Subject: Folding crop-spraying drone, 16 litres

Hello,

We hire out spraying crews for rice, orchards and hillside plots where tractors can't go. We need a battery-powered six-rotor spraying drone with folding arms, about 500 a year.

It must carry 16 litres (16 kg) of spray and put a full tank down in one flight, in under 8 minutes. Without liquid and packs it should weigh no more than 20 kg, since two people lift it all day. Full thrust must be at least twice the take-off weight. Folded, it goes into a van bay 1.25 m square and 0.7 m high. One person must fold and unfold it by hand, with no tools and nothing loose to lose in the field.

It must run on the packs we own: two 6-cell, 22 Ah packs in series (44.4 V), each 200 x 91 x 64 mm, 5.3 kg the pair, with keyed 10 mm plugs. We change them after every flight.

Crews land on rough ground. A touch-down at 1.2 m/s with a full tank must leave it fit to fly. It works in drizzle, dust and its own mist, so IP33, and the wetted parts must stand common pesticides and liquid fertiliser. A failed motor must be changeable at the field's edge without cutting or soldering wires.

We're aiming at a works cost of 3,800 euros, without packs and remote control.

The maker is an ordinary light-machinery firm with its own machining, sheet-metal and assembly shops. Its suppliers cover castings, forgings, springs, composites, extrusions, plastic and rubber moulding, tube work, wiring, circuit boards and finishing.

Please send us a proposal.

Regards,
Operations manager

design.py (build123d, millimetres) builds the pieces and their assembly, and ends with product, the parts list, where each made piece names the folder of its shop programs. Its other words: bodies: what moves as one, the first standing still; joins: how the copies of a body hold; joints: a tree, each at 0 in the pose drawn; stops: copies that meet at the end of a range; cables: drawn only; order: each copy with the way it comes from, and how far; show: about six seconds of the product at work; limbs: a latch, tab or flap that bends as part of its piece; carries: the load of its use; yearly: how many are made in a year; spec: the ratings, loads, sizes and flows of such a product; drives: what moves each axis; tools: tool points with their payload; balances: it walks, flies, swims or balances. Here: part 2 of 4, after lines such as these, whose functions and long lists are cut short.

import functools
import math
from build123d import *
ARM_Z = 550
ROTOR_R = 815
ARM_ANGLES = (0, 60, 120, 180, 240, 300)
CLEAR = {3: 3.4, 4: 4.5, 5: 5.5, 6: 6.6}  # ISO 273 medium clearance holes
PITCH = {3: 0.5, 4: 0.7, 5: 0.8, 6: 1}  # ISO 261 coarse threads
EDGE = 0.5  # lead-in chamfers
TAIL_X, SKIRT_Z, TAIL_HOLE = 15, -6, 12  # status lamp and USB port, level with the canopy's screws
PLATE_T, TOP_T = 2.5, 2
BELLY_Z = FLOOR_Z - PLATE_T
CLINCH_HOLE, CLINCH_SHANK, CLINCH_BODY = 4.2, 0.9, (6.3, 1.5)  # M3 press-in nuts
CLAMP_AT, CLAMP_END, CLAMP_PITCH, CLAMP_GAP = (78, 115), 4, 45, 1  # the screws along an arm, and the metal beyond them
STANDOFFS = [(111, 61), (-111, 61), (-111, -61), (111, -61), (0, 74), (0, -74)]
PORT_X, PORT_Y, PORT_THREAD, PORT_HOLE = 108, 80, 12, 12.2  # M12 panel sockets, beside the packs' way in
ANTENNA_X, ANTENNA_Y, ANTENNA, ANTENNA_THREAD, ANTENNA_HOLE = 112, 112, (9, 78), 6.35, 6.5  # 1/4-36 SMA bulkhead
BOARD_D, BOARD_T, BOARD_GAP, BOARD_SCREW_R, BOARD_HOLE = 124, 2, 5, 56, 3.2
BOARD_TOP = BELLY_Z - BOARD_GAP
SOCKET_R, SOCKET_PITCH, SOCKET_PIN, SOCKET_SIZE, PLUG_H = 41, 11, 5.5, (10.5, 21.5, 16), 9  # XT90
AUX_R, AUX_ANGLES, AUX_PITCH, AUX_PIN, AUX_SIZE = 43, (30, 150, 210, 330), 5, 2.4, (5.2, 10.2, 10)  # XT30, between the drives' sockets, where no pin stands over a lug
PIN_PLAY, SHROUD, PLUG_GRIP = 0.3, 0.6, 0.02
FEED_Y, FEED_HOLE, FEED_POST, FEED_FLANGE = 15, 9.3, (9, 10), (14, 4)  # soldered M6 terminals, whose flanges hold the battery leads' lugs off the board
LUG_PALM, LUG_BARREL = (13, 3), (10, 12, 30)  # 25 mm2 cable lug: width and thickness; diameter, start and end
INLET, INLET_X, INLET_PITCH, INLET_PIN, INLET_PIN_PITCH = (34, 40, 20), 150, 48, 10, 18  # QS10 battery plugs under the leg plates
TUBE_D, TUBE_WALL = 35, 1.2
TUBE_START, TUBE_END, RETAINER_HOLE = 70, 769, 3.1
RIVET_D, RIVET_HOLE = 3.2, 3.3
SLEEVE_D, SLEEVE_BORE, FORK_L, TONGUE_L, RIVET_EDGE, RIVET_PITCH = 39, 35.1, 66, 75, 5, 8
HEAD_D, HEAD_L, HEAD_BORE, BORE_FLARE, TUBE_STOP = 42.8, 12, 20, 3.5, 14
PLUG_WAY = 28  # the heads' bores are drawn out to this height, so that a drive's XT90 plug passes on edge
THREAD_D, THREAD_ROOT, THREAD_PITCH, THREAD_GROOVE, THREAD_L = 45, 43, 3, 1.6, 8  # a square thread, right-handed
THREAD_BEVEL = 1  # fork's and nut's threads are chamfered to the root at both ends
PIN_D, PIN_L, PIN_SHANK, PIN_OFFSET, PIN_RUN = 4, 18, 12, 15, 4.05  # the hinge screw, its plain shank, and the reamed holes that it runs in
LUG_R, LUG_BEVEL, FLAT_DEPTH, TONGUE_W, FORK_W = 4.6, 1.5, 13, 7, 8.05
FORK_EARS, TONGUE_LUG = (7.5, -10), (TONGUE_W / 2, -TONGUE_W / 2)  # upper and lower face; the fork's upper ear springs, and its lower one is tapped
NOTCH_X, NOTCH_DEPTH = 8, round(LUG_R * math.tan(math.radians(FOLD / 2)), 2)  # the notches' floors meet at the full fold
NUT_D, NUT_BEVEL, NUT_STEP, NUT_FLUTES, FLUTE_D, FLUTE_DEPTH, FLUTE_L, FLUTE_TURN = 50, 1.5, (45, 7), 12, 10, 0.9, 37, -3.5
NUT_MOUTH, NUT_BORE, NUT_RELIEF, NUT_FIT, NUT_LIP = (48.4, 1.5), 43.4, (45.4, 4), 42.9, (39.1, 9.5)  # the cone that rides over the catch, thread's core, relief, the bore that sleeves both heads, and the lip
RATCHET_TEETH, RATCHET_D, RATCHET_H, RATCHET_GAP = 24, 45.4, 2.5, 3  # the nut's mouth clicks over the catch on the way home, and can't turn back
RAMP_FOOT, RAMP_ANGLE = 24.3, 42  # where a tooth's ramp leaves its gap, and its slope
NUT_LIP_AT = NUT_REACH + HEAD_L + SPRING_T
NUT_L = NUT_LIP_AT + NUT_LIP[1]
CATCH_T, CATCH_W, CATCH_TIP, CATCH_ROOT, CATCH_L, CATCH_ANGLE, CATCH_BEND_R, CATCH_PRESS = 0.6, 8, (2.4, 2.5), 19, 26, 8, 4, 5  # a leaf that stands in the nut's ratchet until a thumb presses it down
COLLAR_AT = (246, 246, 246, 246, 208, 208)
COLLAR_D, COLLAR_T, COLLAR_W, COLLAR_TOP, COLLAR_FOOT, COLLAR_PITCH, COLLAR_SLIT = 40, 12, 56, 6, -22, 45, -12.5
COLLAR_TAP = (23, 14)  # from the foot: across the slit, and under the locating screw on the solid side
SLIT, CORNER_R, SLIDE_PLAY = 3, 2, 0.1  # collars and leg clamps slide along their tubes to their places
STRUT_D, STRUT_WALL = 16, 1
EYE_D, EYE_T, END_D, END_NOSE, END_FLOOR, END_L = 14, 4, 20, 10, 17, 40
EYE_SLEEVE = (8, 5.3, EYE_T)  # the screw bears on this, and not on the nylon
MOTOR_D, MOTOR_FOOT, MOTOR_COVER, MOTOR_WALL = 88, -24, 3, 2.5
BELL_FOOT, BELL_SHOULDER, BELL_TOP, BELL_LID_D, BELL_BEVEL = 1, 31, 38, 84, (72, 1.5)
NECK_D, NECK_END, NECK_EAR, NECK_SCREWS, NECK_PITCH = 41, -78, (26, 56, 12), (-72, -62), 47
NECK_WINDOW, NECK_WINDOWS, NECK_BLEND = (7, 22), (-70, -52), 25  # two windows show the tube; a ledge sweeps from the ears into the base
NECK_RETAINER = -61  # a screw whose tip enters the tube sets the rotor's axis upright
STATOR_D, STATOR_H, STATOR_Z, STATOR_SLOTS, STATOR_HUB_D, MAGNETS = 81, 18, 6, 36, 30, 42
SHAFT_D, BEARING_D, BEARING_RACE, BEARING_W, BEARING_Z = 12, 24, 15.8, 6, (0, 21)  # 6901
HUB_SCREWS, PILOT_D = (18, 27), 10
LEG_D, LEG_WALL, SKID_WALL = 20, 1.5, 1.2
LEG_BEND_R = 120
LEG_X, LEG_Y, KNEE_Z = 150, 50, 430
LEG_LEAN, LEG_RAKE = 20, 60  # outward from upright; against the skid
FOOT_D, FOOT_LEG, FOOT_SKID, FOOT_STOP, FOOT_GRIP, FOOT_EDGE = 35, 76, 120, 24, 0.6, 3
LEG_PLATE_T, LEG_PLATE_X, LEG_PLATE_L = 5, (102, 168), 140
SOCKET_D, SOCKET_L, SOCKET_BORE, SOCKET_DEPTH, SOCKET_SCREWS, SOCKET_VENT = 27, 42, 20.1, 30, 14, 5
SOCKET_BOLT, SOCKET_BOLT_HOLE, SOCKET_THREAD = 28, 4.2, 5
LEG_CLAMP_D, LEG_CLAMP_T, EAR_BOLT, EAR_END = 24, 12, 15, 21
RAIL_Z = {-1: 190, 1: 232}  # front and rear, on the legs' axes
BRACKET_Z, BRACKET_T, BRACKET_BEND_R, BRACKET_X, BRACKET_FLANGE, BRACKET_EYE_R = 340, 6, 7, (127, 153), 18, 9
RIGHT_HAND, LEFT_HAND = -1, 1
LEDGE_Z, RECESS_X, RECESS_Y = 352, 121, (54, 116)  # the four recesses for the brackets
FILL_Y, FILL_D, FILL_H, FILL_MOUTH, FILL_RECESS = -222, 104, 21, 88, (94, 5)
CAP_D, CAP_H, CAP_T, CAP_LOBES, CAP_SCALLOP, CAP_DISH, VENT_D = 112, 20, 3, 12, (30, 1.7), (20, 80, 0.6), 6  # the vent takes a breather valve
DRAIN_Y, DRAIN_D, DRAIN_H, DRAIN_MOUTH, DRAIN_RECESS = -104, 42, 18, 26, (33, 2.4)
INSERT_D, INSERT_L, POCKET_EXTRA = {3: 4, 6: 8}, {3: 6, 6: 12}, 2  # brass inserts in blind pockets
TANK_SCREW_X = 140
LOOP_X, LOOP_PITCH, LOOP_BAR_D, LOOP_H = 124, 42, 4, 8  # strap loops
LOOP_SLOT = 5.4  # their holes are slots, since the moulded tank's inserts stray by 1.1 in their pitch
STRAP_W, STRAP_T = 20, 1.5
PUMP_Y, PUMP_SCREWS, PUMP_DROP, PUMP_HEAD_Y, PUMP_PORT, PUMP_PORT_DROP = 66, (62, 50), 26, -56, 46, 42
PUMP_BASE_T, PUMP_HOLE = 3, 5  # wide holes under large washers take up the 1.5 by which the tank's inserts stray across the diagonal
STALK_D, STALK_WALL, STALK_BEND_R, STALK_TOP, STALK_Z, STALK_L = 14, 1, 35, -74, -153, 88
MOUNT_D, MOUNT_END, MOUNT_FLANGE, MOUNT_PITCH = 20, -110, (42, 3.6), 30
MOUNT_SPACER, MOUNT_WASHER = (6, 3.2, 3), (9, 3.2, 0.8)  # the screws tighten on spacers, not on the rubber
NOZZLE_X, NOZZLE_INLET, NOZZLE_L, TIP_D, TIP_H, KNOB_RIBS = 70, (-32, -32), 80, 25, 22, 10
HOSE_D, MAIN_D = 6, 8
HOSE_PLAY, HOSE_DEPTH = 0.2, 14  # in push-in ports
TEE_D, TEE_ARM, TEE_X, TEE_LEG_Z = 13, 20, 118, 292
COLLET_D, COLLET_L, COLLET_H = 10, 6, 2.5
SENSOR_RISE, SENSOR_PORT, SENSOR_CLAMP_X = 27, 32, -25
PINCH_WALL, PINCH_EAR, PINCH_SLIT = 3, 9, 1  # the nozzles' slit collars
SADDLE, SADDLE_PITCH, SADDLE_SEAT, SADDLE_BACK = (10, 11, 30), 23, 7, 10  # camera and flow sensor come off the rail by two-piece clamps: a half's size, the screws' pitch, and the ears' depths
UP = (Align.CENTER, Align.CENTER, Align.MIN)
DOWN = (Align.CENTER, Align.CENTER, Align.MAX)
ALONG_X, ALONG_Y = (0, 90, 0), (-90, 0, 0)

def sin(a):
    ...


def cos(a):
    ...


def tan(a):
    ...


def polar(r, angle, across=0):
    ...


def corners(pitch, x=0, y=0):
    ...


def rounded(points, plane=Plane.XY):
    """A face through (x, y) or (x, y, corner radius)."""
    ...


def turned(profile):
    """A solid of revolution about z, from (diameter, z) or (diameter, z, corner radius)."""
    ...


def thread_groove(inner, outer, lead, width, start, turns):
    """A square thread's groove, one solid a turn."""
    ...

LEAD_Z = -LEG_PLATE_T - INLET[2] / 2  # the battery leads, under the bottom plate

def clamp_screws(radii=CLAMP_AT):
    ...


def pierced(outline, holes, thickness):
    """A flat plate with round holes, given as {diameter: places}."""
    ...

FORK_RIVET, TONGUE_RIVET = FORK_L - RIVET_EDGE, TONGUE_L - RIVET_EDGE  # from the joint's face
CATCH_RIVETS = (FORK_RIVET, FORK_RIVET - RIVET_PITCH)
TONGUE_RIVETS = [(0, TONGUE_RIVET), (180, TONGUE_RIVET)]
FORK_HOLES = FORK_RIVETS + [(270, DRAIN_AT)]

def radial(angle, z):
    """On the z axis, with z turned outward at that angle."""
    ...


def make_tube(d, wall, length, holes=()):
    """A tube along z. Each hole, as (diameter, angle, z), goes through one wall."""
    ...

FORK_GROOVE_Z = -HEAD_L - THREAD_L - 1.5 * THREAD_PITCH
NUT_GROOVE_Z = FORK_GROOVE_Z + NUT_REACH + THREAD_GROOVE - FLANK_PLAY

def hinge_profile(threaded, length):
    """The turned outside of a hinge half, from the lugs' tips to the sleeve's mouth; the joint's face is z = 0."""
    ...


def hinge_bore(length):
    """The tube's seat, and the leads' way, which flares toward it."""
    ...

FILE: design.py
def hinge_half(threaded, length, lug, holes):
    """A tube socket whose end face carries a lug at +x, with its back flat; beside it the face is notched for the other half's."""
    heel = PIN_OFFSET - LUG_R
    with BuildPart() as half:
        add(turned(hinge_profile(threaded, length) + hinge_bore(length)))
        for groove in thread_groove(THREAD_ROOT, THREAD_D + 1, THREAD_PITCH, THREAD_GROOVE, FORK_GROOVE_Z, 6) if threaded else []:
            add(groove, mode=Mode.SUBTRACT)
        with BuildSketch(Plane.XZ):
            Polygon((-HEAD_D, 0), (heel, 0), (heel, LUG_R - LUG_BEVEL), (heel + LUG_BEVEL, LUG_R), (-HEAD_D, LUG_R), align=None)
            with Locations((PIN_OFFSET + LUG_R, -FLAT_DEPTH)):
                Rectangle(HEAD_D, FLAT_DEPTH + LUG_R, align=(Align.MIN, Align.MIN))
        extrude(amount=HEAD_D, both=True, mode=Mode.SUBTRACT)
        with BuildSketch():
            SlotOverall(PLUG_WAY, HEAD_BORE, rotation=90)
        extrude(amount=TUBE_STOP, both=True, mode=Mode.SUBTRACT)
        for y, side in zip(lug, (Align.MIN, Align.MAX)):
            with Locations((NOTCH_X, y, -NOTCH_DEPTH)):
                Box(HEAD_D, HEAD_D, NOTCH_DEPTH + LUG_R, align=(Align.MIN, side, Align.MIN), mode=Mode.SUBTRACT)
        with Locations(*[radial(angle, -at) for angle, at in holes]):
            Cylinder(RIVET_HOLE / 2, HEAD_D, align=UP, mode=Mode.SUBTRACT)
    return half.part


def make_hinge_fork():
    flank = FORK_W / 2
    slot = [(flank, -NOTCH_DEPTH), (flank, LUG_R - EDGE), (flank + EDGE, LUG_R)]
    with BuildPart() as fork:
        add(hinge_half(True, FORK_L, FORK_EARS, FORK_HOLES))
        extrude(rounded(slot + [(-y, z) for y, z in slot[::-1]], Plane.YZ), amount=HEAD_D, mode=Mode.SUBTRACT)
        with Locations(Location((PIN_OFFSET, 0, 0), ALONG_Y)):
            Cylinder(PIN_RUN / 2, HEAD_D, align=UP, mode=Mode.SUBTRACT)
            Cylinder(PIN_D / 2, HEAD_D, align=DOWN, mode=Mode.SUBTRACT)
    return fork.part


def make_hinge_tongue():
    with BuildPart() as tongue:
        add(hinge_half(False, TONGUE_L, TONGUE_LUG, TONGUE_RIVETS))
        with Locations(Location((PIN_OFFSET, 0, 0), ALONG_Y)):
            Cylinder(PIN_RUN / 2, TONGUE_W, mode=Mode.SUBTRACT)
    return tongue.part


NUT_THREAD_END = RATCHET_H + THREAD_L
NUT_RELIEF_END = NUT_THREAD_END + NUT_RELIEF[1]
NUT_GRIP = NUT_L - NUT_STEP[1]
NUT_OUTSIDE = [(NUT_D - 2 * EDGE, 0), (NUT_D, EDGE), (NUT_D, NUT_GRIP - NUT_BEVEL), (NUT_D - 2 * NUT_BEVEL, NUT_GRIP), (NUT_STEP[0], NUT_GRIP), (NUT_STEP[0], NUT_L - EDGE), (NUT_STEP[0] - 2 * EDGE, NUT_L)]
NUT_INSIDE = [(NUT_MOUTH[0], 0), (RATCHET_D, NUT_MOUTH[1]), (RATCHET_D, RATCHET_H), (NUT_BORE, RATCHET_H + THREAD_BEVEL), (NUT_BORE, NUT_RELIEF_END + EDGE), (NUT_FIT, NUT_RELIEF_END + 3 * EDGE),
              (NUT_FIT, NUT_LIP_AT), (NUT_LIP[0], NUT_LIP_AT), (NUT_LIP[0], NUT_L)]
FLUTE_R = (NUT_D + FLUTE_D) / 2 - FLUTE_DEPTH


def ratchet_gap():
    """The gap on +x. Tightening takes the catch toward +y, up the ramp; loosening meets the square flank."""
    side, inner, outer = RATCHET_GAP / 2, NUT_BORE / 2, NUT_D / 2 + 1
    return [(inner, -side), (outer, -side), (outer, side), (RAMP_FOOT, side), (inner, side + (RAMP_FOOT - inner) / tan(RAMP_ANGLE))]


def make_lock_nut():
    with BuildPart() as nut:
        add(turned(NUT_OUTSIDE + NUT_INSIDE[::-1]))
        with Locations((0, 0, NUT_THREAD_END)):
            Cylinder(NUT_RELIEF[0] / 2, NUT_RELIEF[1], align=UP, mode=Mode.SUBTRACT)
            Cone(NUT_BORE / 2, NUT_RELIEF[0] / 2, THREAD_BEVEL, align=DOWN, mode=Mode.SUBTRACT)
        for groove in thread_groove(NUT_BORE - 1, NUT_RELIEF[0] - 0.1, THREAD_PITCH, THREAD_GROOVE, NUT_GROOVE_Z, 4):
            add(groove, mode=Mode.SUBTRACT)
        with PolarLocations(FLUTE_R, NUT_FLUTES, FLUTE_TURN):
            Cylinder(FLUTE_D / 2, FLUTE_L, align=UP, mode=Mode.SUBTRACT)
        with BuildSketch(), PolarLocations(0, RATCHET_TEETH):
            Polygon(*ratchet_gap(), align=None)
        extrude(amount=RATCHET_H, mode=Mode.SUBTRACT)
    return nut.part


CATCH_HOLES = [(0, RIVET_EDGE - CATCH_ROOT + FORK_RIVET - at) for at in CATCH_RIVETS]


def catch_leaf(start=0):
    """The catch's springing part in the flat, from y = start to its narrow tip."""
    tip, end = CATCH_TIP[0] / 2, start + CATCH_L
    half = [(CATCH_W / 2, start), (CATCH_W / 2, end - 3 * CATCH_TIP[1], 2), (tip, end - CATCH_TIP[1], 2), (tip, end, 0.3)]
    return half + [(-x, *rest) for x, *rest in half[::-1]]


def make_nut_catch():
    """Its root lies on z = 0 behind y = 0, and its leaf rises toward +y."""
    centre = CATCH_BEND_R + CATCH_T
    leaf = Plane(Pos(0, 0, centre) * Rot(CATCH_ANGLE, 0, 0) * Pos(0, 0, -centre))
    with BuildPart() as catch:
        with BuildSketch():
            Rectangle(CATCH_W, CATCH_ROOT, align=(Align.CENTER, Align.MAX))
            with Locations(*CATCH_HOLES):
                Circle(RIVET_HOLE / 2, mode=Mode.SUBTRACT)
        extrude(amount=CATCH_T)
        revolve(catch.faces().sort_by(Axis.Y)[-1], Axis((0, 0, centre), (1, 0, 0)), CATCH_ANGLE)
        extrude(rounded(catch_leaf(), leaf), amount=CATCH_T, dir=leaf.z_dir)
    return catch.part


def slide_bore(tube_d, length):
    """The bore of a ring that slides along a tube, with a lead-in at each end."""
    d = tube_d + SLIDE_PLAY
    return turned([(0, 0), (d + 2 * EDGE, 0), (d, EDGE), (d, length - EDGE), (d + 2 * EDGE, length), (0, length)])


def collar_outline():
    """A ring in a square foot, whose shoulders rise past the tube's middle; it is slit on its +x side."""
    with BuildSketch() as outline:
        Circle(COLLAR_D / 2)
        with Locations((0, (COLLAR_TOP + COLLAR_FOOT) / 2)):
            RectangleRounded(COLLAR_W, COLLAR_TOP - COLLAR_FOOT, CORNER_R)
        fillet(outline.vertices().filter_by(lambda v: abs(v.Y - COLLAR_TOP) < 0.01 and abs(v.X) < COLLAR_D / 2), CORNER_R + 1)
    return outline.sketch


def make_strut_collar():
    with BuildPart() as collar:
        extrude(collar_outline(), amount=COLLAR_T)
        add(slide_bore(TUBE_D, COLLAR_T), mode=Mode.SUBTRACT)
        with Locations(radial(180, COLLAR_T / 2)):
            Cylinder(3 / 2, COLLAR_W, align=UP, mode=Mode.SUBTRACT)
        with Locations((COLLAR_W / 2, COLLAR_SLIT)):
            Box(COLLAR_W, SLIT, COLLAR_T, align=UP, mode=Mode.SUBTRACT)
        with Locations(Location((COLLAR_PITCH / 2, COLLAR_FOOT, COLLAR_T / 2), ALONG_Y)):
            Cylinder((5 - PITCH[5]) / 2, COLLAR_TOP - COLLAR_FOOT + 1, align=UP, mode=Mode.SUBTRACT)
            Cylinder(5 / 2, COLLAR_TAP[0], align=UP, mode=Mode.SUBTRACT)
            Cylinder(CLEAR[5] / 2, COLLAR_SLIT - COLLAR_FOOT, align=UP, mode=Mode.SUBTRACT)
        with Locations(Location((-COLLAR_PITCH / 2, COLLAR_FOOT, COLLAR_T / 2), ALONG_Y)):
            Cylinder((5 - PITCH[5]) / 2, COLLAR_TAP[1] + 2, align=UP, mode=Mode.SUBTRACT)
            Cylinder(5 / 2, COLLAR_TAP[1], align=UP, mode=Mode.SUBTRACT)
    return collar.part


def end_bore():
    """The strut end's socket along z, with draft for its slide."""
    d = STRUT_D + 0.1
    return turned([(0, END_NOSE + 3), (d / 3, END_NOSE + 3), (d - 2 * STRUT_WALL - 1, END_FLOOR), (d, END_FLOOR), (d + 2 * (END_L - END_FLOOR) * tan(0.5), END_L), (0, END_L)])


def end_blank():
    """The strut end's outside along z; its eye lies in the xz plane."""
    with BuildPart() as blank:
        add(turned([(0, END_NOSE), (END_D / 2.5, END_NOSE + 0.3), (END_D, END_FLOOR - 1, 3), (END_D + 0.6, END_L), (0, END_L)]))
        with BuildSketch(Plane.XZ):
            with Locations((0, END_FLOOR / 2)):
                SlotCenterToCenter(END_FLOOR, EYE_D, rotation=90)
        extrude(amount=EYE_T / 2, both=True, taper=2)
        with Locations(Location((0, 0, 0), ALONG_Y)):
            Cylinder(EYE_SLEEVE[0] / 2, EYE_T, mode=Mode.SUBTRACT)
    return blank.part


def make_strut_end():
    with BuildPart() as end:
        add(end_blank())
        add(end_bore(), mode=Mode.SUBTRACT)
    return end.part


def strut_eyes(side_arm, other):
    """Where a strut is screwed under the collars of two neighbouring arms."""
    way = 1 if (other - side_arm) % 6 == 1 else -1
    return [Vector(*polar(COLLAR_AT[k], ARM_ANGLES[k], s * COLLAR_PITCH / 2), ARM_Z + COLLAR_FOOT - EYE_T / 2) for k, s in ((side_arm, way), (other, -way))]


def strut_length(eyes):
    return (eyes[1] - eyes[0]).length - 2 * END_FLOOR


def make_front_strut():
    return make_tube(STRUT_D, STRUT_WALL, strut_length(strut_eyes(0, 5)))


def make_rear_strut():
    return make_tube(STRUT_D, STRUT_WALL, strut_length(strut_eyes(0, 1)))


# Landing gear. A leg is named by its side (x) and its end (y), each 1 or -1.

LEGS = ((1, 1), (-1, 1), (-1, -1), (1, -1))
LEG_TOP = ARM_Z + BELLY_Z - LEG_PLATE_T - SOCKET_L + SOCKET_DEPTH
LEG_RUN = (KNEE_Z - FOOT_D / 2) / (sin(LEG_RAKE) * cos(LEG_LEAN))  # from the knee to the foot's corner


def leg_way(side=1, end=1):
    return Vector(side * sin(LEG_RAKE) * sin(LEG_LEAN), end * cos(LEG_RAKE), -sin(LEG_RAKE) * cos(LEG_LEAN))


def on_leg(side, end, z):
    return Vector(side * LEG_X, end * LEG_Y, KNEE_Z) + leg_way(side, end) * ((z - KNEE_Z) / leg_way().Z)


def leg_heading(side, end):
    return math.degrees(math.atan2(leg_way(side, end).Y, leg_way(side, end).X))


LEG_BEND = math.degrees(math.acos(-leg_way().Z))
LEG_UPPER = LEG_TOP - KNEE_Z - LEG_BEND_R * tan(LEG_BEND / 2)
LEG_LOWER = LEG_RUN - FOOT_STOP - LEG_BEND_R * tan(LEG_BEND / 2)
LEG_BOLT = SOCKET_BOLT - (SOCKET_L - SOCKET_DEPTH)  # from the leg's top
SKID_L = 2 * (on_leg(1, 1, FOOT_D / 2).Y - FOOT_STOP)


def bent_tube(d, wall, first, angle, radius, last):
    """Down from the origin, then bent toward +x."""
    with BuildPart() as tube:
        with BuildLine(Plane.XZ):
            Line((0, 0), (0, -first))
            bend = CenterArc((radius, -first), radius, 180, angle)
            PolarLine(bend @ 1, last, angle - 90)
        with BuildSketch():
            Circle(d / 2)
            Circle(d / 2 - wall, mode=Mode.SUBTRACT)
        sweep()
    return tube.part


LEG_RIVET = ((KNEE_Z - BRACKET_Z) * tan(LEG_BEND), 0, BRACKET_Z - LEG_TOP)  # for the tank's clamp; a leg bends most at the rails, whose clamps only pinch it


def make_leg():
    with BuildPart() as leg:
        add(bent_tube(LEG_D, LEG_WALL, LEG_UPPER, LEG_BEND, LEG_BEND_R, LEG_LOWER))
        with Locations(Location((0, 0, -LEG_BOLT), ALONG_Y)):
            Cylinder(SOCKET_BOLT_HOLE / 2, SOCKET_D, mode=Mode.SUBTRACT)
        with Locations(Location(LEG_RIVET, ALONG_Y)):
            Cylinder(RIVET_HOLE / 2, SOCKET_D, mode=Mode.SUBTRACT)
    return leg.part


def make_skid():
    return make_tube(LEG_D, SKID_WALL, SKID_L)


FOOT_SLEEVES = ((0, FOOT_SKID), (LEG_RAKE, FOOT_LEG))  # heading in the xy plane, and length


def foot_blank():
    with BuildPart() as blank:
        Sphere(FOOT_D / 2)
        for angle, length in FOOT_SLEEVES:
            with Locations(Rot(0, 0, angle) * Rot(*ALONG_X)):
                add(turned([(0, 0), (FOOT_D, 0), (FOOT_D, length - 0.5, FOOT_EDGE), (LEG_D, length), (0, length)]))
    return blank.part


def foot_bore(length):
    """A socket for a tube; the skid's runs on into the corner, which it hollows."""
    d, end = LEG_D - FOOT_GRIP, -6 if length == FOOT_SKID else FOOT_STOP - 4
    return turned([(0, end), (d - 6, end, 2), (d - 4, FOOT_STOP), (d, FOOT_STOP), (d, length - 1), (LEG_D + 1, length), (LEG_D + 1, length + 1), (0, length + 1)])


def make_foot():
    with BuildPart() as foot:
        add(foot_blank())
        for angle, length in FOOT_SLEEVES:
            with Locations(Rot(0, 0, angle) * Rot(*ALONG_X)):
                add(foot_bore(length), mode=Mode.SUBTRACT)
    return foot.part


SOCKET_OUTSIDE = [(SOCKET_D - 2 * EDGE, 0), (SOCKET_D, -EDGE), (SOCKET_D, 1 - SOCKET_L), (SOCKET_D - 2, -SOCKET_L)]


def make_leg_socket():
    floor = SOCKET_DEPTH - SOCKET_L
    with BuildPart() as socket:
        add(turned([(SOCKET_VENT, 0), *SOCKET_OUTSIDE, (SOCKET_BORE + 2 * EDGE, -SOCKET_L), (SOCKET_BORE, EDGE - SOCKET_L), (SOCKET_BORE, floor), (SOCKET_VENT, floor)]))
        with Locations((SOCKET_SCREWS / 2, 0), (-SOCKET_SCREWS / 2, 0)):
            Cylinder(SOCKET_THREAD / 2, -floor, align=DOWN, mode=Mode.SUBTRACT)
        with Locations(Location((0, 0, -SOCKET_BOLT), ALONG_Y)):
            Cylinder(SOCKET_BOLT_HOLE / 2, SOCKET_D + 1, mode=Mode.SUBTRACT)
    return socket.part


def socket_screws(side, end):
    return [(side * LEG_X + x, end * LEG_Y + y) for x, y in (polar(way * SOCKET_SCREWS / 2, leg_heading(side, end)) for way in (1, -1))]


LEG_PLATE_OUTLINE = [(x, y, 12) for x, y in corners((LEG_PLATE_X[1] - LEG_PLATE_X[0], LEG_PLATE_L), sum(LEG_PLATE_X) / 2)]
LEG_PLATE_HOLES = {CLEAR[4]: clamp_screws(CLAMP_AT[1:])[:2] + [STANDOFFS[0], STANDOFFS[3]], CLEAR[SOCKET_THREAD]: socket_screws(1, 1) + socket_screws(1, -1),
                   3: [(INLET_X, INLET_PITCH / 2), (INLET_X, -INLET_PITCH / 2)]}


def make_leg_plate():
    return pierced(rounded(LEG_PLATE_OUTLINE), LEG_PLATE_HOLES, LEG_PLATE_T)


EAR_FACE = LEG_CLAMP_D / 2


def leg_clamp_outline():
    """A D-shaped block: its jaws are as deep as the ring, with the bolt close to the tube."""
    with BuildSketch() as outline:
        Circle(LEG_CLAMP_D / 2)
        Rectangle(EAR_END, LEG_CLAMP_D, align=(Align.MIN, Align.CENTER))
        fillet(outline.vertices().group_by(Axis.X)[-1], CORNER_R)
    return outline.sketch


def make_leg_clamp():
    """Only the tank's clamps are riveted; the rails' hold by their pinch, since the leg bends most there."""
    with BuildPart() as clamp:
        extrude(leg_clamp_outline(), amount=LEG_CLAMP_T)
        add(slide_bore(LEG_D, LEG_CLAMP_T), mode=Mode.SUBTRACT)
        with Locations(radial(CLAMP_RIVET_ANGLE, LEG_CLAMP_T / 2)):
            Cylinder(RIVET_HOLE / 2, LEG_CLAMP_D, align=UP, mode=Mode.SUBTRACT)
        with Locations((EAR_END, 0)):
            Box(2 * EAR_END, SLIT, LEG_CLAMP_T, align=UP, mode=Mode.SUBTRACT)
        with Locations(Location((EAR_BOLT, 0, LEG_CLAMP_T / 2), ALONG_Y)):
            Cylinder(CLEAR[5] / 2, 2 * EAR_FACE, mode=Mode.SUBTRACT)
    return clamp.part


def ear_way(side, end):
    """Square to the leg, toward the other side of the aircraft."""
    inward = Vector(-side, 0, 0)
    return (inward - leg_way(side, end) * inward.dot(leg_way(side, end))).normalized()


def bolt_way(end):
    """Along a leg clamp's bolt, toward its head."""
    return Vector(0, -end * leg_way().Z, leg_way().Y).normalized()


def rivet_way(side, end):
    """Level and square to the leg, outward: a rivet there sets the height and turn of the tank's clamp."""
    return Vector(side * leg_way().Y, -end * leg_way().X, 0).normalized()


CLAMP_RIVET_ANGLE = math.degrees(math.atan2(rivet_way(1, 1).dot(leg_way().cross(ear_way(1, 1))), rivet_way(1, 1).dot(ear_way(1, 1))))


def ear_point(side, end, z, out=0):
    return on_leg(side, end, z) + ear_way(side, end) * EAR_BOLT + bolt_way(end) * out


def rail_eyes(end):
    return [ear_point(side, end, RAIL_Z[end], EAR_FACE + EYE_T / 2) for side in (1, -1)]


def make_front_rail():
    return make_tube(STRUT_D, STRUT_WALL, strut_length(rail_eyes(-1)))


def make_rear_rail():
    return make_tube(STRUT_D, STRUT_WALL, strut_length(rail_eyes(1)))


BRACKET_EYE = ear_point(1, 1, BRACKET_Z, -EAR_FACE)  # the bolt's place on the web's outer face
BRACKET_BEND = math.degrees(math.acos(bolt_way(1).Z))
BRACKET_SETBACK = (BRACKET_BEND_R + BRACKET_T) * tan(BRACKET_BEND / 2)
BRACKET_WEB = (LEDGE_Z - BRACKET_EYE.Z) / sin(BRACKET_BEND) - BRACKET_SETBACK  # from the bolt to the bend
BRACKET_KNEE_Y = BRACKET_EYE.Y - BRACKET_WEB * cos(BRACKET_BEND) - BRACKET_SETBACK * (1 + cos(BRACKET_BEND))  # where the flange begins
TANK_SCREW_Y = BRACKET_KNEE_Y - BRACKET_FLANGE / 2


def bracket_web(hand):
    """The web in the flat: the bolt is the origin and the bend begins at y = BRACKET_WEB; hand 1 reaches toward -x."""
    near, far = BRACKET_X[1] - BRACKET_EYE.X, BRACKET_X[0] - BRACKET_EYE.X
    r = BRACKET_EYE_R
    return [(hand * x, y, radius) for x, y, radius in ((near, BRACKET_WEB, 0), (far, BRACKET_WEB, 0), (far, BRACKET_WEB / 2, 6), (-r, -r, 6), (r, -r, 6), (r, r, 6), (near, BRACKET_WEB - 3, 2))]


BRACKET_INSIDE = BRACKET_BEND_R + BRACKET_T
BRACKET_TURN = Pos(0, BRACKET_WEB, -BRACKET_INSIDE) * Rot(-BRACKET_BEND, 0, 0) * Pos(0, 0, BRACKET_INSIDE)  # from the web's face to the flange's


def bracket_hole(hand):
    return BRACKET_TURN * Pos(hand * (TANK_SCREW_X - BRACKET_EYE.X), BRACKET_FLANGE / 2)


def make_bracket(hand):
    """An angle that carries the tank: its web lies under z = 0, and its flange is bent toward -z."""
    near, far, turned_face = BRACKET_X[1] - BRACKET_EYE.X, BRACKET_X[0] - BRACKET_EYE.X, Plane(BRACKET_TURN)
    with BuildPart() as bracket:
        extrude(rounded(bracket_web(hand)), amount=BRACKET_T, dir=(0, 0, -1))
        revolve(bracket.faces().sort_by(Axis.Y)[-1], Axis((0, BRACKET_WEB, -BRACKET_INSIDE), (-1, 0, 0)), BRACKET_BEND)
        flange = rounded([(hand * near, 0), (hand * near, BRACKET_FLANGE, 4), (hand * far, BRACKET_FLANGE, 4), (hand * far, 0)], turned_face)
        extrude(flange, amount=BRACKET_T, dir=-turned_face.z_dir)
        Cylinder(CLEAR[5] / 2, BRACKET_T, align=DOWN, mode=Mode.SUBTRACT)
        with Locations(bracket_hole(hand)):
            Cylinder(CLEAR[6] / 2, BRACKET_T, align=DOWN, mode=Mode.SUBTRACT)
    return bracket.part


def make_right_bracket():
    return make_bracket(RIGHT_HAND)


def make_left_bracket():
    return make_bracket(LEFT_HAND)


# Nozzle stalks

def make_stalk():
    return bent_tube(STALK_D, STALK_WALL, STALK_TOP - STALK_Z - STALK_BEND_R, 90, STALK_BEND_R, STALK_L - STALK_BEND_R)


def make_stalk_mount():
    """A rubber sleeve under the drive: it holds the stalk, and bends aside in a hard landing."""
    length, seat, bore = MOTOR_FOOT - MOUNT_END, STALK_TOP - MOTOR_FOOT, STALK_D - FOOT_GRIP
    with BuildPart() as mount:
        with BuildSketch():
            SlotOverall(MOUNT_FLANGE[0], MOUNT_D + 6, rotation=90)
        extrude(amount=-MOUNT_FLANGE[1], taper=2)
        Cone(MOUNT_D / 2 - length * tan(0.5), MOUNT_D / 2, length, align=DOWN)
        add(turned([(0, 0), (bore - 4, 0), (bore - 5, seat), (bore, seat), (bore, 1 - length), (bore + 1, -length), (0, -length)]), mode=Mode.SUBTRACT)
        with Locations((0, MOUNT_PITCH / 2), (0, -MOUNT_PITCH / 2)):
            Cylinder(MOUNT_SPACER[0] / 2, MOUNT_FLANGE[1], align=DOWN, mode=Mode.SUBTRACT)
    return mount.part


# The drive unit, bought complete. Its rotor axis is z, and its tube socket points to -x.

DECK_T, ESC_Z, ESC_T = 2, -16, 1.6  # roof of the controller's room, and its board
COVER_SCREWS, POST_D, POST_THREAD = [(34, 0), (-26, 22), (-26, -22)], 7, 9

def make_drive_housing():
    floor, r, seat = MOTOR_FOOT + MOTOR_COVER, MOTOR_D / 2, TUBE_END - ROTOR_R
    with BuildPart() as housing:
        with Locations(Location((NECK_END, 0, 0), ALONG_X)):
            Cylinder(NECK_D / 2, -NECK_END - r / 2, align=UP)
        with BuildSketch(Plane.XY.offset(-NECK_EAR[2] / 2 - 1)):
            with Locations((NECK_END + NECK_EAR[0] / 2, 0)):
                RectangleRounded(NECK_EAR[0], NECK_PITCH, 1)
            with Locations(*NECK_HOLES):
                Circle((NECK_EAR[1] - NECK_PITCH) / 2)
        extrude(amount=NECK_EAR[2])
        ledge = [(NECK_SCREWS[1], NECK_PITCH / 2, 0), (-r + 4, NECK_PITCH / 2, NECK_BLEND), (*polar(r - 0.2, 126), 0)]
        extrude(rounded(ledge + [(x, -y, blend) for x, y, blend in ledge[::-1]]), amount=NECK_EAR[2] / 2 + 1, dir=(0, 0, -1))
        flare = [(NECK_SCREWS[1], NECK_D / 3), (NECK_SCREWS[1], -NECK_D / 3), polar(r - 1, 220), polar(r - 1, 140)]
        extrude(rounded(flare), amount=-floor - 7, dir=(0, 0, -1))
        with BuildSketch(Plane.XY.offset(TUBE_D / 4)):
            with Locations(*[(x, 0) for x in NECK_WINDOWS]):
                RectangleRounded(*NECK_WINDOW, 3)
        extrude(amount=NECK_D, mode=Mode.SUBTRACT)
        Cylinder(r + 1, BELL_TOP, align=UP, mode=Mode.SUBTRACT)
        Cylinder(r, -floor, align=DOWN)
        Cylinder(STATOR_HUB_D / 2, BEARING_Z[1] + BEARING_W, align=UP)
        add(turned([(0, floor), (MOTOR_D - 2 * MOTOR_WALL, floor), (MOTOR_D - 2 * MOTOR_WALL, -DECK_T), (BEARING_D, -DECK_T), (BEARING_D, BEARING_W), (BEARING_D - 3, BEARING_W),
                    (BEARING_D - 3, BEARING_Z[1]), (BEARING_D, BEARING_Z[1]), (BEARING_D, BELL_TOP), (0, BELL_TOP)]), mode=Mode.SUBTRACT)
        with Locations(Location((NECK_END, 0, 0), ALONG_X)):
            add(turned([(0, 0), (TUBE_D + 2 * EDGE, 0), (TUBE_D, EDGE), (TUBE_D, seat - NECK_END), (0, seat - NECK_END)]), mode=Mode.SUBTRACT)
        with Locations((seat + 4, 0, -DECK_T)):
            Box(12, 20, 12, align=DOWN, mode=Mode.SUBTRACT)  # the leads' way to the controller
        with Locations((NECK_END + NECK_EAR[0] / 2, 0, 0)):
            Box(NECK_EAR[0], NECK_EAR[1], 1, align=DOWN, mode=Mode.SUBTRACT)  # the slit
        with Locations(*[(x, y, ESC_Z + ESC_T) for x, y in COVER_SCREWS]):
            Cylinder(POST_D / 2, -ESC_Z - ESC_T - DECK_T, align=UP)
            Cylinder(3 / 2, POST_THREAD, align=UP, mode=Mode.SUBTRACT)
        with Locations((NECK_RETAINER, 0)):
            Cylinder(3 / 2, NECK_D, align=UP, mode=Mode.SUBTRACT)
        with Locations(*NECK_HOLES):
            Cylinder(CLEAR[3] / 2, NECK_EAR[2], align=UP, mode=Mode.SUBTRACT)
            Cylinder(3 / 2, NECK_EAR[2], align=DOWN, mode=Mode.SUBTRACT)
    return housing.part


NECK_HOLES = [(x, side * NECK_PITCH / 2) for x in NECK_SCREWS for side in (1, -1)]


def make_drive_cover():
    with BuildPart() as cover:
        add(turned([(0, MOTOR_FOOT), (MOTOR_D, MOTOR_FOOT, 2), (MOTOR_D, MOTOR_FOOT + MOTOR_COVER), (0, MOTOR_FOOT + MOTOR_COVER)]))
        with Locations(*[(0, side * MOUNT_PITCH / 2, MOTOR_FOOT) for side in (1, -1)]):
            Cylinder(4, ESC_Z - MOTOR_FOOT, align=UP)
            Cylinder(3 / 2, ESC_Z - MOTOR_FOOT - 1, align=UP, mode=Mode.SUBTRACT)
        with Locations(*[(x, y, MOTOR_FOOT) for x, y in COVER_SCREWS]):
            Cylinder(POST_D / 2, ESC_Z - MOTOR_FOOT, align=UP)
            Cylinder(CLEAR[3] / 2, ESC_Z - MOTOR_FOOT, align=UP, mode=Mode.SUBTRACT)
    return cover.part


def make_speed_controller():
    with BuildPart() as board:
        with Locations((0, 0, ESC_Z)):
            Cylinder(MOTOR_D / 2 - MOTOR_WALL - 1, ESC_T, align=UP)
            with Locations(*COVER_SCREWS):
                Cylinder(CLEAR[3] / 2, ESC_T, align=UP, mode=Mode.SUBTRACT)
        with Locations((0, 0, ESC_Z + ESC_T)):
            with Locations((20, 0)), GridLocations(8, 7, 2, 6):
                Box(6, 5, 1, align=UP)  # three half bridges
            Box(9, 9, 1.4, align=UP)  # processor
            with Locations((-26, 0)):
                Box(8, 20, 10, align=UP)  # potted terminals
            with Locations(*[Location((-6, side * 24, 4.8), ALONG_X) for side in (1, -1)]):
                Cylinder(5, 26)  # capacitors
    return board.part


TOOTH_W, YOKE_D, SHOE_T, COIL_END = 2.4, 50, 1.2, 2.5


def make_stator():
    with BuildPart() as stator:
        with BuildSketch(Plane.XY.offset(STATOR_Z)):
            Circle(YOKE_D / 2)
            with PolarLocations((YOKE_D + STATOR_D) / 4 - 0.3, STATOR_SLOTS):
                Rectangle((STATOR_D - YOKE_D) / 2, TOOTH_W)
            with PolarLocations((STATOR_D - SHOE_T) / 2 - 0.1, STATOR_SLOTS):
                Rectangle(SHOE_T, 2.2 * TOOTH_W)
            Circle(STATOR_HUB_D / 2, mode=Mode.SUBTRACT)
        extrude(amount=STATOR_H)
    return stator.part


def make_winding():
    inner, outer = YOKE_D + 1, STATOR_D - 2 * SHOE_T - 1
    with BuildPart() as winding:
        add(turned([(inner, STATOR_Z - COIL_END, 2), (outer, STATOR_Z - COIL_END, 2), (outer, STATOR_Z + STATOR_H + COIL_END, 2), (inner, STATOR_Z + STATOR_H + COIL_END, 2)]))
        with Locations((0, 0, STATOR_Z)), PolarLocations((inner + outer) / 4, STATOR_SLOTS):
            Box(outer - inner, TOOTH_W, STATOR_H, align=UP, mode=Mode.SUBTRACT)
    return winding.part


YOKE_T, AIR_GAP, LID_BOSS_D, HUB_THREAD = 1.2, 0.4, 44, 8


def make_rotor_bell():
    inside, seat, boss = MOTOR_D - 2 * YOKE_T, BEARING_Z[1] + BEARING_W, BELL_TOP - HUB_THREAD - 1
    with BuildPart() as bell:
        add(turned([(0, -DECK_T), (SHAFT_D, -DECK_T), (SHAFT_D, -1.1), (SHAFT_D - 0.5, -1.1), (SHAFT_D - 0.5, 0), (SHAFT_D, 0), (SHAFT_D, seat), (SHAFT_D + 3, seat), (SHAFT_D + 3, boss),
                    (LID_BOSS_D, boss), (LID_BOSS_D + 8, BELL_TOP - 2), (BELL_LID_D - 4, BELL_TOP - 2), (BELL_LID_D - 4, BELL_SHOULDER - 2), (inside, BELL_SHOULDER - 2), (inside, BELL_FOOT),
                    (MOTOR_D, BELL_FOOT), (MOTOR_D, BELL_SHOULDER, 1), (BELL_LID_D - 2, BELL_SHOULDER), (BELL_LID_D - 2, BELL_SHOULDER + 2), (BELL_LID_D, BELL_SHOULDER + 2), (BELL_LID_D, BELL_TOP - BELL_BEVEL[1], 1), (BELL_BEVEL[0], BELL_TOP),
                    (PILOT_D - 0.05, BELL_TOP), (PILOT_D - 0.05, BELL_TOP + 2.5), (PILOT_D - 1, BELL_TOP + 3), (0, BELL_TOP + 3)]))
        with Locations(*[(y, x, BELL_TOP) for x, y in corners(HUB_SCREWS)]):
            Cylinder(3 / 2, HUB_THREAD, align=DOWN, mode=Mode.SUBTRACT)
    return bell.part


def make_magnet_ring():
    bore = STATOR_D + 2 * AIR_GAP
    with BuildPart() as magnets:
        with BuildSketch(Plane.XY.offset(STATOR_Z)):
            Circle(MOTOR_D / 2 - YOKE_T)
            Circle(bore / 2, mode=Mode.SUBTRACT)
            with PolarLocations(bore / 2, MAGNETS):
                Rectangle(3, 0.8, mode=Mode.SUBTRACT)
        extrude(amount=STATOR_H)
    return magnets.part


# Other bought parts

BUTTON_HEAD = {3: (5.7, 1.65, 2), 4: (7.6, 2.2, 2.5), 5: (9.5, 2.75, 3), 6: (10.5, 3.3, 4)}  # ISO 7380: across, high, key
CAP_HEAD = {3: (5.5, 3, 2.5), 4: (7, 4, 3), 5: (8.5, 5, 4)}  # ISO 4762
LOCK_NUT = {4: (7, 3.2, 5), 5: (8, 4.7, 6.2)}  # ISO 10511: across flats, hexagon's height, height


@functools.cache
def make_screw(name):
    standard, size = name.split(" M")
    d, length = map(int, size.split("x"))
    across, high, key = (BUTTON_HEAD if standard == "ISO7380" else CAP_HEAD)[d]
    crown = [(across, 0.15 * high), (0.9 * across, 0.4 * high), (0.55 * across, high)] if standard == "ISO7380" else [(across, 0.9 * high), (0.9 * across, high)]
    with BuildPart() as screw:
        add(turned([(0, -length), (0.77 * d, -length), (d, 0.12 * d - length), (d, 0), (across, 0), *crown, (0, high)]))
        with BuildSketch(Plane.XY.offset(high)):
            RegularPolygon(key / 2, 6, major_radius=False)
        extrude(amount=-0.55 * high, mode=Mode.SUBTRACT)
    return screw.part


def make_rivet(outer, wall=TUBE_WALL):
    """An ISO 15977 blind rivet as set through an outer wall and a tube's, with its mandrel's stub."""
    back = -outer - wall
    return turned([(0, 0.4), (2, 0.4), (2, 1.3), (4.3, 1.1), (6.7, 0.45), (6.7, 0), (RIVET_D, 0), (RIVET_D, back - 0.1), (4.6, back - 0.5), (4.6, back - 1.5), (3.4, back - 3.2), (2, back - 4.5), (0, back - 4.5)])


def make_breather():
    """It snaps into the fill cap's roof, whose underside is z = 0."""
    return turned([(2, -3), (VENT_D - 1, -3), (VENT_D + 2, -1), (VENT_D + 2, 0), (VENT_D, 0), (VENT_D, CAP_T), (VENT_D + 4, CAP_T), (VENT_D + 4, CAP_T + 1, 0.6), (2, CAP_T + 1)])


def make_hexagon(across, bore, height):
    with BuildPart() as hexagon:
        with BuildSketch():
            RegularPolygon(across / 2, 6, major_radius=False)
            Circle(bore / 2, mode=Mode.SUBTRACT)
        extrude(amount=height)
    return hexagon.part


def make_nylon_nut(d):
    across, hexagon, height = LOCK_NUT[d]
    with BuildPart() as nut:
        add(make_hexagon(across, d, hexagon))
        add(turned([(d, hexagon), (0.94 * across, hexagon), (0.8 * across, height), (d, height)]))
    return nut.part


def make_insert(d):
    return turned([(d, 0), (INSERT_D[d], 0), (INSERT_D[d], -INSERT_L[d]), (d, -INSERT_L[d])])


def make_clinch_nut():
    return turned([(3, -CLINCH_SHANK), (CLINCH_HOLE, -CLINCH_SHANK), (CLINCH_HOLE, 0), (CLINCH_BODY[0], 0), CLINCH_BODY, (3, CLINCH_BODY[1])])


def make_tube_plug():
    bore = STALK_D - 2 * STALK_WALL
    return turned([(0, -8), (bore - 1, -8), (bore + 0.04, -7), (bore + 0.04, 0), (STALK_D, 0), (STALK_D, 2, 1), (0, 2)])


def make_case(size, radius=3):
    with BuildPart() as case:
        with BuildSketch():
            RectangleRounded(size[0], size[1], radius)
        extrude(amount=size[2])
        chamfer(case.faces().sort_by(Axis.Z)[-1].edges(), 0.8)
    return case.part


def keyed(size, by=0):
    """The outline of an XT plug, with two corners cut so that it goes in one way only."""
    w, l = size[0] / 2 - by, size[1] / 2 - by
    return rounded([(w, l), (-w, l), (-w, 0.6 * w - l), (-0.4 * w, -l), (0.4 * w, -l), (w, 0.6 * w - l)])


def make_socket(size, pitch, pin):
    with BuildPart() as socket:
        extrude(keyed(size), amount=size[2])
        extrude(Pos(0, 0, size[2] / 3) * keyed(size, SHROUD), amount=size[2], mode=Mode.SUBTRACT)
        with Locations((0, pitch / 2), (0, -pitch / 2)):
            Cylinder(pin / 2, BOARD_T + 1, align=DOWN)
    return socket.part


def make_plug(size):
    with BuildPart() as plug:
        extrude(keyed(size), amount=PLUG_H)
        extrude(keyed(size, SHROUD - PLUG_GRIP), amount=-2 * size[2] / 3)
    return plug.part


def make_socket_cap():
    with BuildPart() as cap:
        extrude(keyed(AUX_SIZE), amount=2)
        extrude(keyed(AUX_SIZE, SHROUD - PLUG_GRIP), amount=-AUX_SIZE[2] / 2)
    return cap.part


def make_battery_inlet():
    """Its keyed mouth faces +x; it lies about z = 0, and is screwed on either way up."""
    with BuildPart() as inlet:
        Box(*INLET)
        with BuildSketch():
            SlotOverall(INLET_PITCH + 8, 8, rotation=90)
        extrude(amount=INLET[2] / 2, both=True)
        extrude(Rot(*ALONG_X) * keyed((INLET[2], INLET[1]), 1.5), amount=INLET[0] / 2, dir=(1, 0, 0), mode=Mode.SUBTRACT)
        with Locations(*[Location((0, side * INLET_PIN_PITCH / 2, 0), ALONG_X) for side in (1, -1)]):
            Cylinder(INLET_PIN / 2, INLET[0] / 2 - 2, align=UP)
        with Locations((0, INLET_PITCH / 2), (0, -INLET_PITCH / 2)):
            Cylinder(CLEAR[3] / 2, INLET[2], mode=Mode.SUBTRACT)
    return inlet.part


def make_feed_terminal():
    """Its flange lies under the board, whose underside is z = 0."""
    return turned([(6, -FEED_FLANGE[1]), (FEED_FLANGE[0], -FEED_FLANGE[1]), (FEED_FLANGE[0], 0), (FEED_POST[0], 0), FEED_POST, (6, FEED_POST[1])])


LUG_Z = BOARD_TOP - BOARD_T - FEED_FLANGE[1]
LUG_DROP = LUG_Z - BELLY_Z - LEAD_Z


def make_cable_lug():
    """Its palm lies under z = 0, and its barrel, in heat-shrink sleeve, points to +x."""
    (width, thick), (d, start, end) = LUG_PALM, LUG_BARREL
    with BuildPart() as lug:
        with BuildSketch():
            with Locations((start / 2, 0)):
                SlotCenterToCenter(start, width)
            Circle(CLEAR[6] / 2, mode=Mode.SUBTRACT)
        extrude(amount=-thick)
        with Locations(Location((start, 0, -LUG_DROP), ALONG_X)):
            Cylinder(d / 2, end - start, align=UP)
    return lug.part


ANTENNA_STUD = 10


def make_antenna():
    """A dipole in a rubber sheath; it hangs under z = 0 by its stud."""
    d, length = ANTENNA
    return turned([(0, -length), (d - 2, -length, 2), (d, -12), (d, 0), (ANTENNA_THREAD, 0), (ANTENNA_THREAD, ANTENNA_STUD), (0, ANTENNA_STUD)])


PORT_NOSE, PORT_BACK, PORT_SEAT, PORT_RING, PORT_PLUG_L = 7.5, 8.5, -1, 2.5, 33  # from the plate's underside


def make_port():
    """An M12 socket: its flange lies on the bottom plate, whose underside is z = 0, and its nose points to +z."""
    d, flange = PORT_THREAD, -PLATE_T - 2
    return turned([(0, -PORT_BACK), (d, -PORT_BACK), (d, flange), (15, flange), (15, -PLATE_T), (d, -PLATE_T), (d, PORT_NOSE), (9.6, PORT_NOSE), (9.6, PORT_SEAT), (0, PORT_SEAT)])


def make_port_plug():
    return turned([(0, PORT_SEAT), (9.3, PORT_SEAT), (9.3, PORT_NOSE), (PORT_THREAD, PORT_NOSE), (PORT_THREAD, PORT_RING), (15, PORT_RING), (15, 12), (13, 12),
                   (13, PORT_PLUG_L - 6), (8, PORT_PLUG_L), (0, PORT_PLUG_L)])


def make_tail_fitting(dome):
    return turned([(0, -12), (TAIL_HOLE, -12), (TAIL_HOLE, 0), (TAIL_HOLE + 3, 0), (TAIL_HOLE + 3, 4, dome), (0, 4)])


STRAINER_RIM, STRAINER_DEPTH = (93.5, 1.5), 55
FILTER, FILTER_WINDOW, FILTER_GRIP = (24, 45), 9, 0.15  # a push fit, so that it stays when the cap comes off and pulls out by hand
FILTER_RIM = (DRAIN_RECESS[0] + FILTER_GRIP, DRAIN_RECESS[1])


def make_strainer():
    top, foot = FILL_MOUTH - 1, FILL_MOUTH - 14
    with BuildPart() as basket:
        add(turned([(0, -STRAINER_DEPTH), (foot, -STRAINER_DEPTH), (top, 0), (STRAINER_RIM[0], 0), STRAINER_RIM, (top - 2, STRAINER_RIM[1]), (foot - 2, 1 - STRAINER_DEPTH), (0, 1 - STRAINER_DEPTH)]))
        with Locations((0, 0, -STRAINER_DEPTH)), GridLocations(5, 0, 9, 1):
            Box(2, 40, 4, mode=Mode.SUBTRACT)
    return basket.part


def make_outlet_filter():
    d, length = FILTER
    with BuildPart() as thimble:
        add(turned([(0, -length), (d, -length, 1), (d, 0), (FILTER_RIM[0], 0), FILTER_RIM, (d - 3, FILTER_RIM[1]), (d - 3, 1.5 - length), (0, 1.5 - length)]))
        with Locations((0, 0, -2)), PolarLocations(d / 2, 4):
            Box(8, FILTER_WINDOW, length - 6, align=DOWN, mode=Mode.SUBTRACT)
    return thimble.part


def make_strap_loop():
    with BuildPart() as loop:
        with BuildLine(Plane.YZ):
            FilletPolyline((-STRAP_W / 2 - 4, 1), (-STRAP_W / 2 - 4, LOOP_H), (STRAP_W / 2 + 4, LOOP_H), (STRAP_W / 2 + 4, 1), radius=3)
        with BuildSketch(Plane.XY.offset(1)):
            with Locations((0, -STRAP_W / 2 - 4)):
                Circle(LOOP_BAR_D / 2)
        sweep()
        with BuildSketch():
            SlotOverall(LOOP_PITCH + 10, 9, rotation=90)
            with Locations((0, LOOP_PITCH / 2), (0, -LOOP_PITCH / 2)):
                SlotOverall(LOOP_SLOT, CLEAR[3], rotation=90, mode=Mode.SUBTRACT)
        extrude(amount=2)
    return loop.part


STRAP_RUNS = ([(-85, 13), (-20, 9), (30, 11), (70, 20), (105, 18)], [(-90, 1), (-45, -5), (-5, 1), (35, 5), (70, 13), (105, 9)])  # the slack upper and lower run, from the bars' height


def make_strap():
    def loop(t):
        r = LOOP_BAR_D / 2 + t
        with BuildSketch(Plane.XZ) as face:
            with BuildLine():
                for sign, run in zip((1, -1), STRAP_RUNS):
                    Spline((-LOOP_X, sign * r), *[(x, z + sign * t) for x, z in run], (LOOP_X, sign * r), tangents=((1, 0), (1, 0)))
                for side in (1, -1):
                    ThreePointArc((side * LOOP_X, r), (side * (LOOP_X + r), 0), (side * LOOP_X, -r))
            make_face()
        return face.sketch
    with BuildPart() as strap:
        extrude(loop(STRAP_T), amount=STRAP_W / 2, both=True)
        extrude(loop(0), amount=STRAP_W / 2, both=True, mode=Mode.SUBTRACT)
    return strap.part


PUMP_CAN, PUMP_HEAD = (44, 76), (50, 46, 46)
PUMP_COVER, PUMP_COVER_SCREWS = 15, [(19, 16), (-19, 16), (20, -6), (-20, -6), (0, -18)]  # the valve cover's depth, and its five screws


def push_in_port(hose_d, outside, reach):
    """A boss along z, with a socket for the hose in its end."""
    bore, floor = hose_d + HOSE_PLAY, reach - HOSE_DEPTH
    return turned([(0, 0), (outside, 0), (outside, reach, 1), (bore, reach), (bore, floor), (0, floor)])


def make_pump_body():
    """It hangs under z = 0 on its base; the motor lies along y, the head at -y with a push-in port to each side."""
    with BuildPart() as pump:
        with BuildSketch():
            RectangleRounded(PUMP_SCREWS[0] + 14, PUMP_SCREWS[1] + 14, 6)
            with Locations(*corners(PUMP_SCREWS)):
                Circle(PUMP_HOLE / 2, mode=Mode.SUBTRACT)
        extrude(amount=-PUMP_BASE_T)
        Box(PUMP_CAN[0] / 2, PUMP_SCREWS[1], PUMP_DROP, align=DOWN)
        with Locations(Location((0, PUMP_HEAD_Y + PUMP_HEAD[1] / 2, -PUMP_DROP), ALONG_Y)):
            add(turned([(0, 0), (PUMP_CAN[0], 0), (*PUMP_CAN, 4), (0, PUMP_CAN[1])]))
        with BuildSketch(Plane.XY.offset(-PUMP_BASE_T)):
            with Locations((0, PUMP_HEAD_Y)):
                RectangleRounded(PUMP_HEAD[0], PUMP_HEAD[1], 10)
        extrude(amount=-PUMP_HEAD[2])
        with BuildSketch(Plane.XY.offset(PUMP_COVER - PUMP_BASE_T - PUMP_HEAD[2])):  # the cover's seam
            with Locations((0, PUMP_HEAD_Y)):
                RectangleRounded(PUMP_HEAD[0], PUMP_HEAD[1], 10)
                RectangleRounded(PUMP_HEAD[0] - 1, PUMP_HEAD[1] - 1, 9.5, mode=Mode.SUBTRACT)
        extrude(amount=0.6, mode=Mode.SUBTRACT)
        with BuildSketch(Plane.XY.offset(-PUMP_BASE_T - PUMP_HEAD[2])):  # the valves' housing, and the ways to it
            with Locations((0, PUMP_HEAD_Y + 10)):
                SlotOverall(28, 14)
            with Locations((7, PUMP_HEAD_Y), (-7, PUMP_HEAD_Y)):
                SlotOverall(24, 8, rotation=90)
        extrude(amount=-3)
        with Locations(*[Pos(x, PUMP_HEAD_Y + y, -PUMP_BASE_T - PUMP_HEAD[2]) * Rot(180, 0, 0) for x, y in PUMP_COVER_SCREWS]):
            add(turned([(0, 0), (6, 0), (6, 2.2, 1.5), (0, 2.2)]))
            with Locations((0, 0, 2.2)), PolarLocations(0, 2, 0, 180):
                Box(3.2, 0.8, 1.2, align=DOWN, mode=Mode.SUBTRACT)
        with Locations((0, PUMP_HEAD_Y, -PUMP_PORT_DROP)):
            for turn in (90, -90):
                with Locations(Rot(0, turn, 0)):
                    add(push_in_port(MAIN_D, 14, PUMP_PORT))
            Cylinder(3, 2 * PUMP_PORT, rotation=ALONG_X, mode=Mode.SUBTRACT)
            Cylinder(14, 6, mode=Mode.SUBTRACT)  # valve chamber under the diaphragm
        with Locations(Location((0, PUMP_HEAD_Y, -PUMP_DROP), ALONG_Y)):
            add(turned([(0, -12), (6.1, -12), (6.1, -6), (22, -6), (22, 6), (6.1, 6), (6.1, 34), (27, 34), (27, 76), (6.1, 76), (6.1, 100), (0, 100)]), mode=Mode.SUBTRACT)
    return pump.part


def make_pump_rotor():
    with BuildPart() as rotor:
        with Locations(Location((0, PUMP_HEAD_Y, -PUMP_DROP), ALONG_Y)):
            add(turned([(0, -11.9), (6, -11.9), (6, 35), (26, 35), (26, 75), (6, 75), (6, 98), (0, 98)]))
            with Locations((0, 1.5)):
                Cylinder(8, 8)  # the eccentric
    return rotor.part


def pinch_reach(d):
    """From a slit collar's axis to its screw."""
    return d / 2 + PINCH_WALL + 3


def pinch_collar(d, width):
    """A slit collar on a tube along x. Its ears point to +y, and an M3 screw goes through them from +z."""
    with BuildPart() as collar:
        Cylinder(d / 2 + PINCH_WALL, width, rotation=ALONG_X)
        Box(width, pinch_reach(d) + 4, PINCH_EAR, align=(Align.CENTER, Align.MIN, Align.CENTER))
        Cylinder(d / 2, width, rotation=ALONG_X, mode=Mode.SUBTRACT)
        Box(width, 2 * d, PINCH_SLIT, align=(Align.CENTER, Align.MIN, Align.CENTER), mode=Mode.SUBTRACT)
        with Locations((0, pinch_reach(d))):
            Cylinder(CLEAR[3] / 2, PINCH_EAR, align=UP, mode=Mode.SUBTRACT)
            Cylinder(3 / 2, PINCH_EAR, align=DOWN, mode=Mode.SUBTRACT)
    return collar.part


SADDLE_HOLES = [Location((0, 0, side * SADDLE_PITCH / 2), ALONG_Y) for side in (1, -1)]


def saddle(depth, hole):
    """Half a clamp on a rail along x. It lies toward +y, with an ear of that depth above and below."""
    with BuildPart() as half:
        Cylinder(SADDLE[1], SADDLE[0], rotation=ALONG_X)
        Box(SADDLE[0], 2 * depth, SADDLE[2])
        Cylinder(STRUT_D / 2, SADDLE[0], rotation=ALONG_X, mode=Mode.SUBTRACT)
        split(bisect_by=Plane.ZX.offset(PINCH_SLIT / 2))
        with Locations(*SADDLE_HOLES):
            Cylinder(hole / 2, depth, align=UP, mode=Mode.SUBTRACT)
    return half.part


def make_clamp_cap():
    return saddle(SADDLE_SEAT, CLEAR[3])


def make_flow_sensor():
    """It is clamped on a rail along x; the liquid passes SENSOR_RISE above."""
    with BuildPart() as sensor:
        with Locations((0, 0, SENSOR_RISE)):
            add(turned([(0, -11), (38, -11, 3), (38, 11, 3), (24, 11), (24, 15, 2), (0, 15)]))
            with Locations(Rot(0, 90, 0), Rot(0, -90, 0)):
                add(push_in_port(MAIN_D, 14, SENSOR_PORT))
        with Locations((SENSOR_CLAMP_X, 0)):
            add(saddle(SADDLE_BACK, 3))
            with Locations((0, PINCH_SLIT / 2, SADDLE[2] / 2)):
                Box(SADDLE[0], 5, SENSOR_RISE - SADDLE[2] / 2 - 4, align=(Align.CENTER, Align.MIN, Align.MIN))
        with Locations((0, 0, SENSOR_RISE)):
            Cylinder(3, 2 * SENSOR_PORT, rotation=ALONG_X, mode=Mode.SUBTRACT)
    return sensor.part


CAMERA_BAR, CAMERA_DROP, CAMERA_POD = (68, 26, 13), 16, (44, 30, 20)


def make_camera():
    """Lamp bar and camera pod, under a clamp for a rail along x."""
    pod = -CAMERA_DROP - CAMERA_BAR[2] - CAMERA_POD[2] / 2 + 1
    with BuildPart() as camera:
        with Locations((0, 0, -CAMERA_DROP - CAMERA_BAR[2] / 2)):
            Box(*CAMERA_BAR)
        fillet(camera.edges(), 4)
        with BuildSketch(Plane.XZ):
            with Locations((0, pod)):
                SlotOverall(CAMERA_POD[0], CAMERA_POD[2])
        extrude(amount=CAMERA_POD[1] / 2, both=True)
        with Locations(Location((0, -CAMERA_POD[1] / 2, pod), (90, 0, 0))):
            add(turned([(0, 0), (15, 0), (15, 6), (12, 6), (10, 4), (0, 5)]))
        with Locations(*[Location((side * 24, -CAMERA_BAR[1] / 2, -CAMERA_DROP - CAMERA_BAR[2] / 2), ALONG_Y) for side in (1, -1)]):
            Cone(3.5, 1.5, 3, align=UP, mode=Mode.SUBTRACT)
        add(saddle(SADDLE_BACK, 3))
        with Locations((0, PINCH_SLIT / 2, -SADDLE[2] / 2)):
            Box(SADDLE[0], SADDLE_BACK - PINCH_SLIT / 2, CAMERA_DROP - SADDLE[2] / 2 + 1, align=(Align.CENTER, Align.MIN, Align.MAX))
    return camera.part


def make_nozzle_body():
    """An anti-drip nozzle holder, clamped on a tube along x; the hose enters from -x."""
    with BuildPart() as body:
        add(pinch_collar(STALK_D, 18), rotation=(90, 0, 0))
        add(turned([(0, -STALK_D / 2 - 0.5), (12, -STALK_D / 2 - 0.5), (12, -14), (16, -16), (16, -48), (19, -50), (19, -NOZZLE_L), (0, -NOZZLE_L)]))
        with Locations(Location((0, 0, NOZZLE_INLET[1]), (0, -90, 0))):
            add(push_in_port(HOSE_D, 12, -NOZZLE_INLET[0]))
            Cylinder(2, -NOZZLE_INLET[0], align=UP, mode=Mode.SUBTRACT)
        with Locations(Location((0, 0, -56), (0, -110, 0))):
            add(turned([(0, 0), (15, 0), (15, 16), (23, 18), (23, 34, 3), (0, 34)]))  # check valve
            with Locations((0, 0, 25)), PolarLocations(11.5, KNOB_RIBS):
                Box(2.4, 2, 12)
        with Locations((0, 0, -NOZZLE_L)):
            Cylinder(2.5, NOZZLE_L + NOZZLE_INLET[1] + 2, align=UP, mode=Mode.SUBTRACT)
    return body.part


def make_nozzle_cap():
    with BuildPart() as cap:
        add(turned([(19, 6), (TIP_D - 1, 6), (TIP_D, -8, 2), (15, -12), (12, 6 - TIP_H - 6, 2), (1.2, 6 - TIP_H - 6), (1.2, -14), (5, -10), (5, 0), (19, 0)]))
        with Locations((0, TIP_D / 2 + 1, -1), (0, -TIP_D / 2 - 1, -1)):
            Box(3, 5, 12)
    return cap.part


def make_push_in(ports):
    """A push-in fitting's body: ports are turns of +z."""
    with BuildPart() as fitting:
        Sphere(TEE_D / 2 - 0.5)
        with Locations(*[Rot(*turn) for turn in ports]):
            add(turned([(0, 0), (TEE_D - 2, 0), (TEE_D - 2, TEE_ARM / 2 - 1), (TEE_D, TEE_ARM / 2), (TEE_D, TEE_ARM), (0, TEE_ARM)]))
            Cylinder(2.5, TEE_ARM, align=UP, mode=Mode.SUBTRACT)
            with Locations((0, 0, TEE_ARM)):
                Cylinder(COLLET_D / 2, COLLET_L, align=DOWN, mode=Mode.SUBTRACT)
    return fitting.part
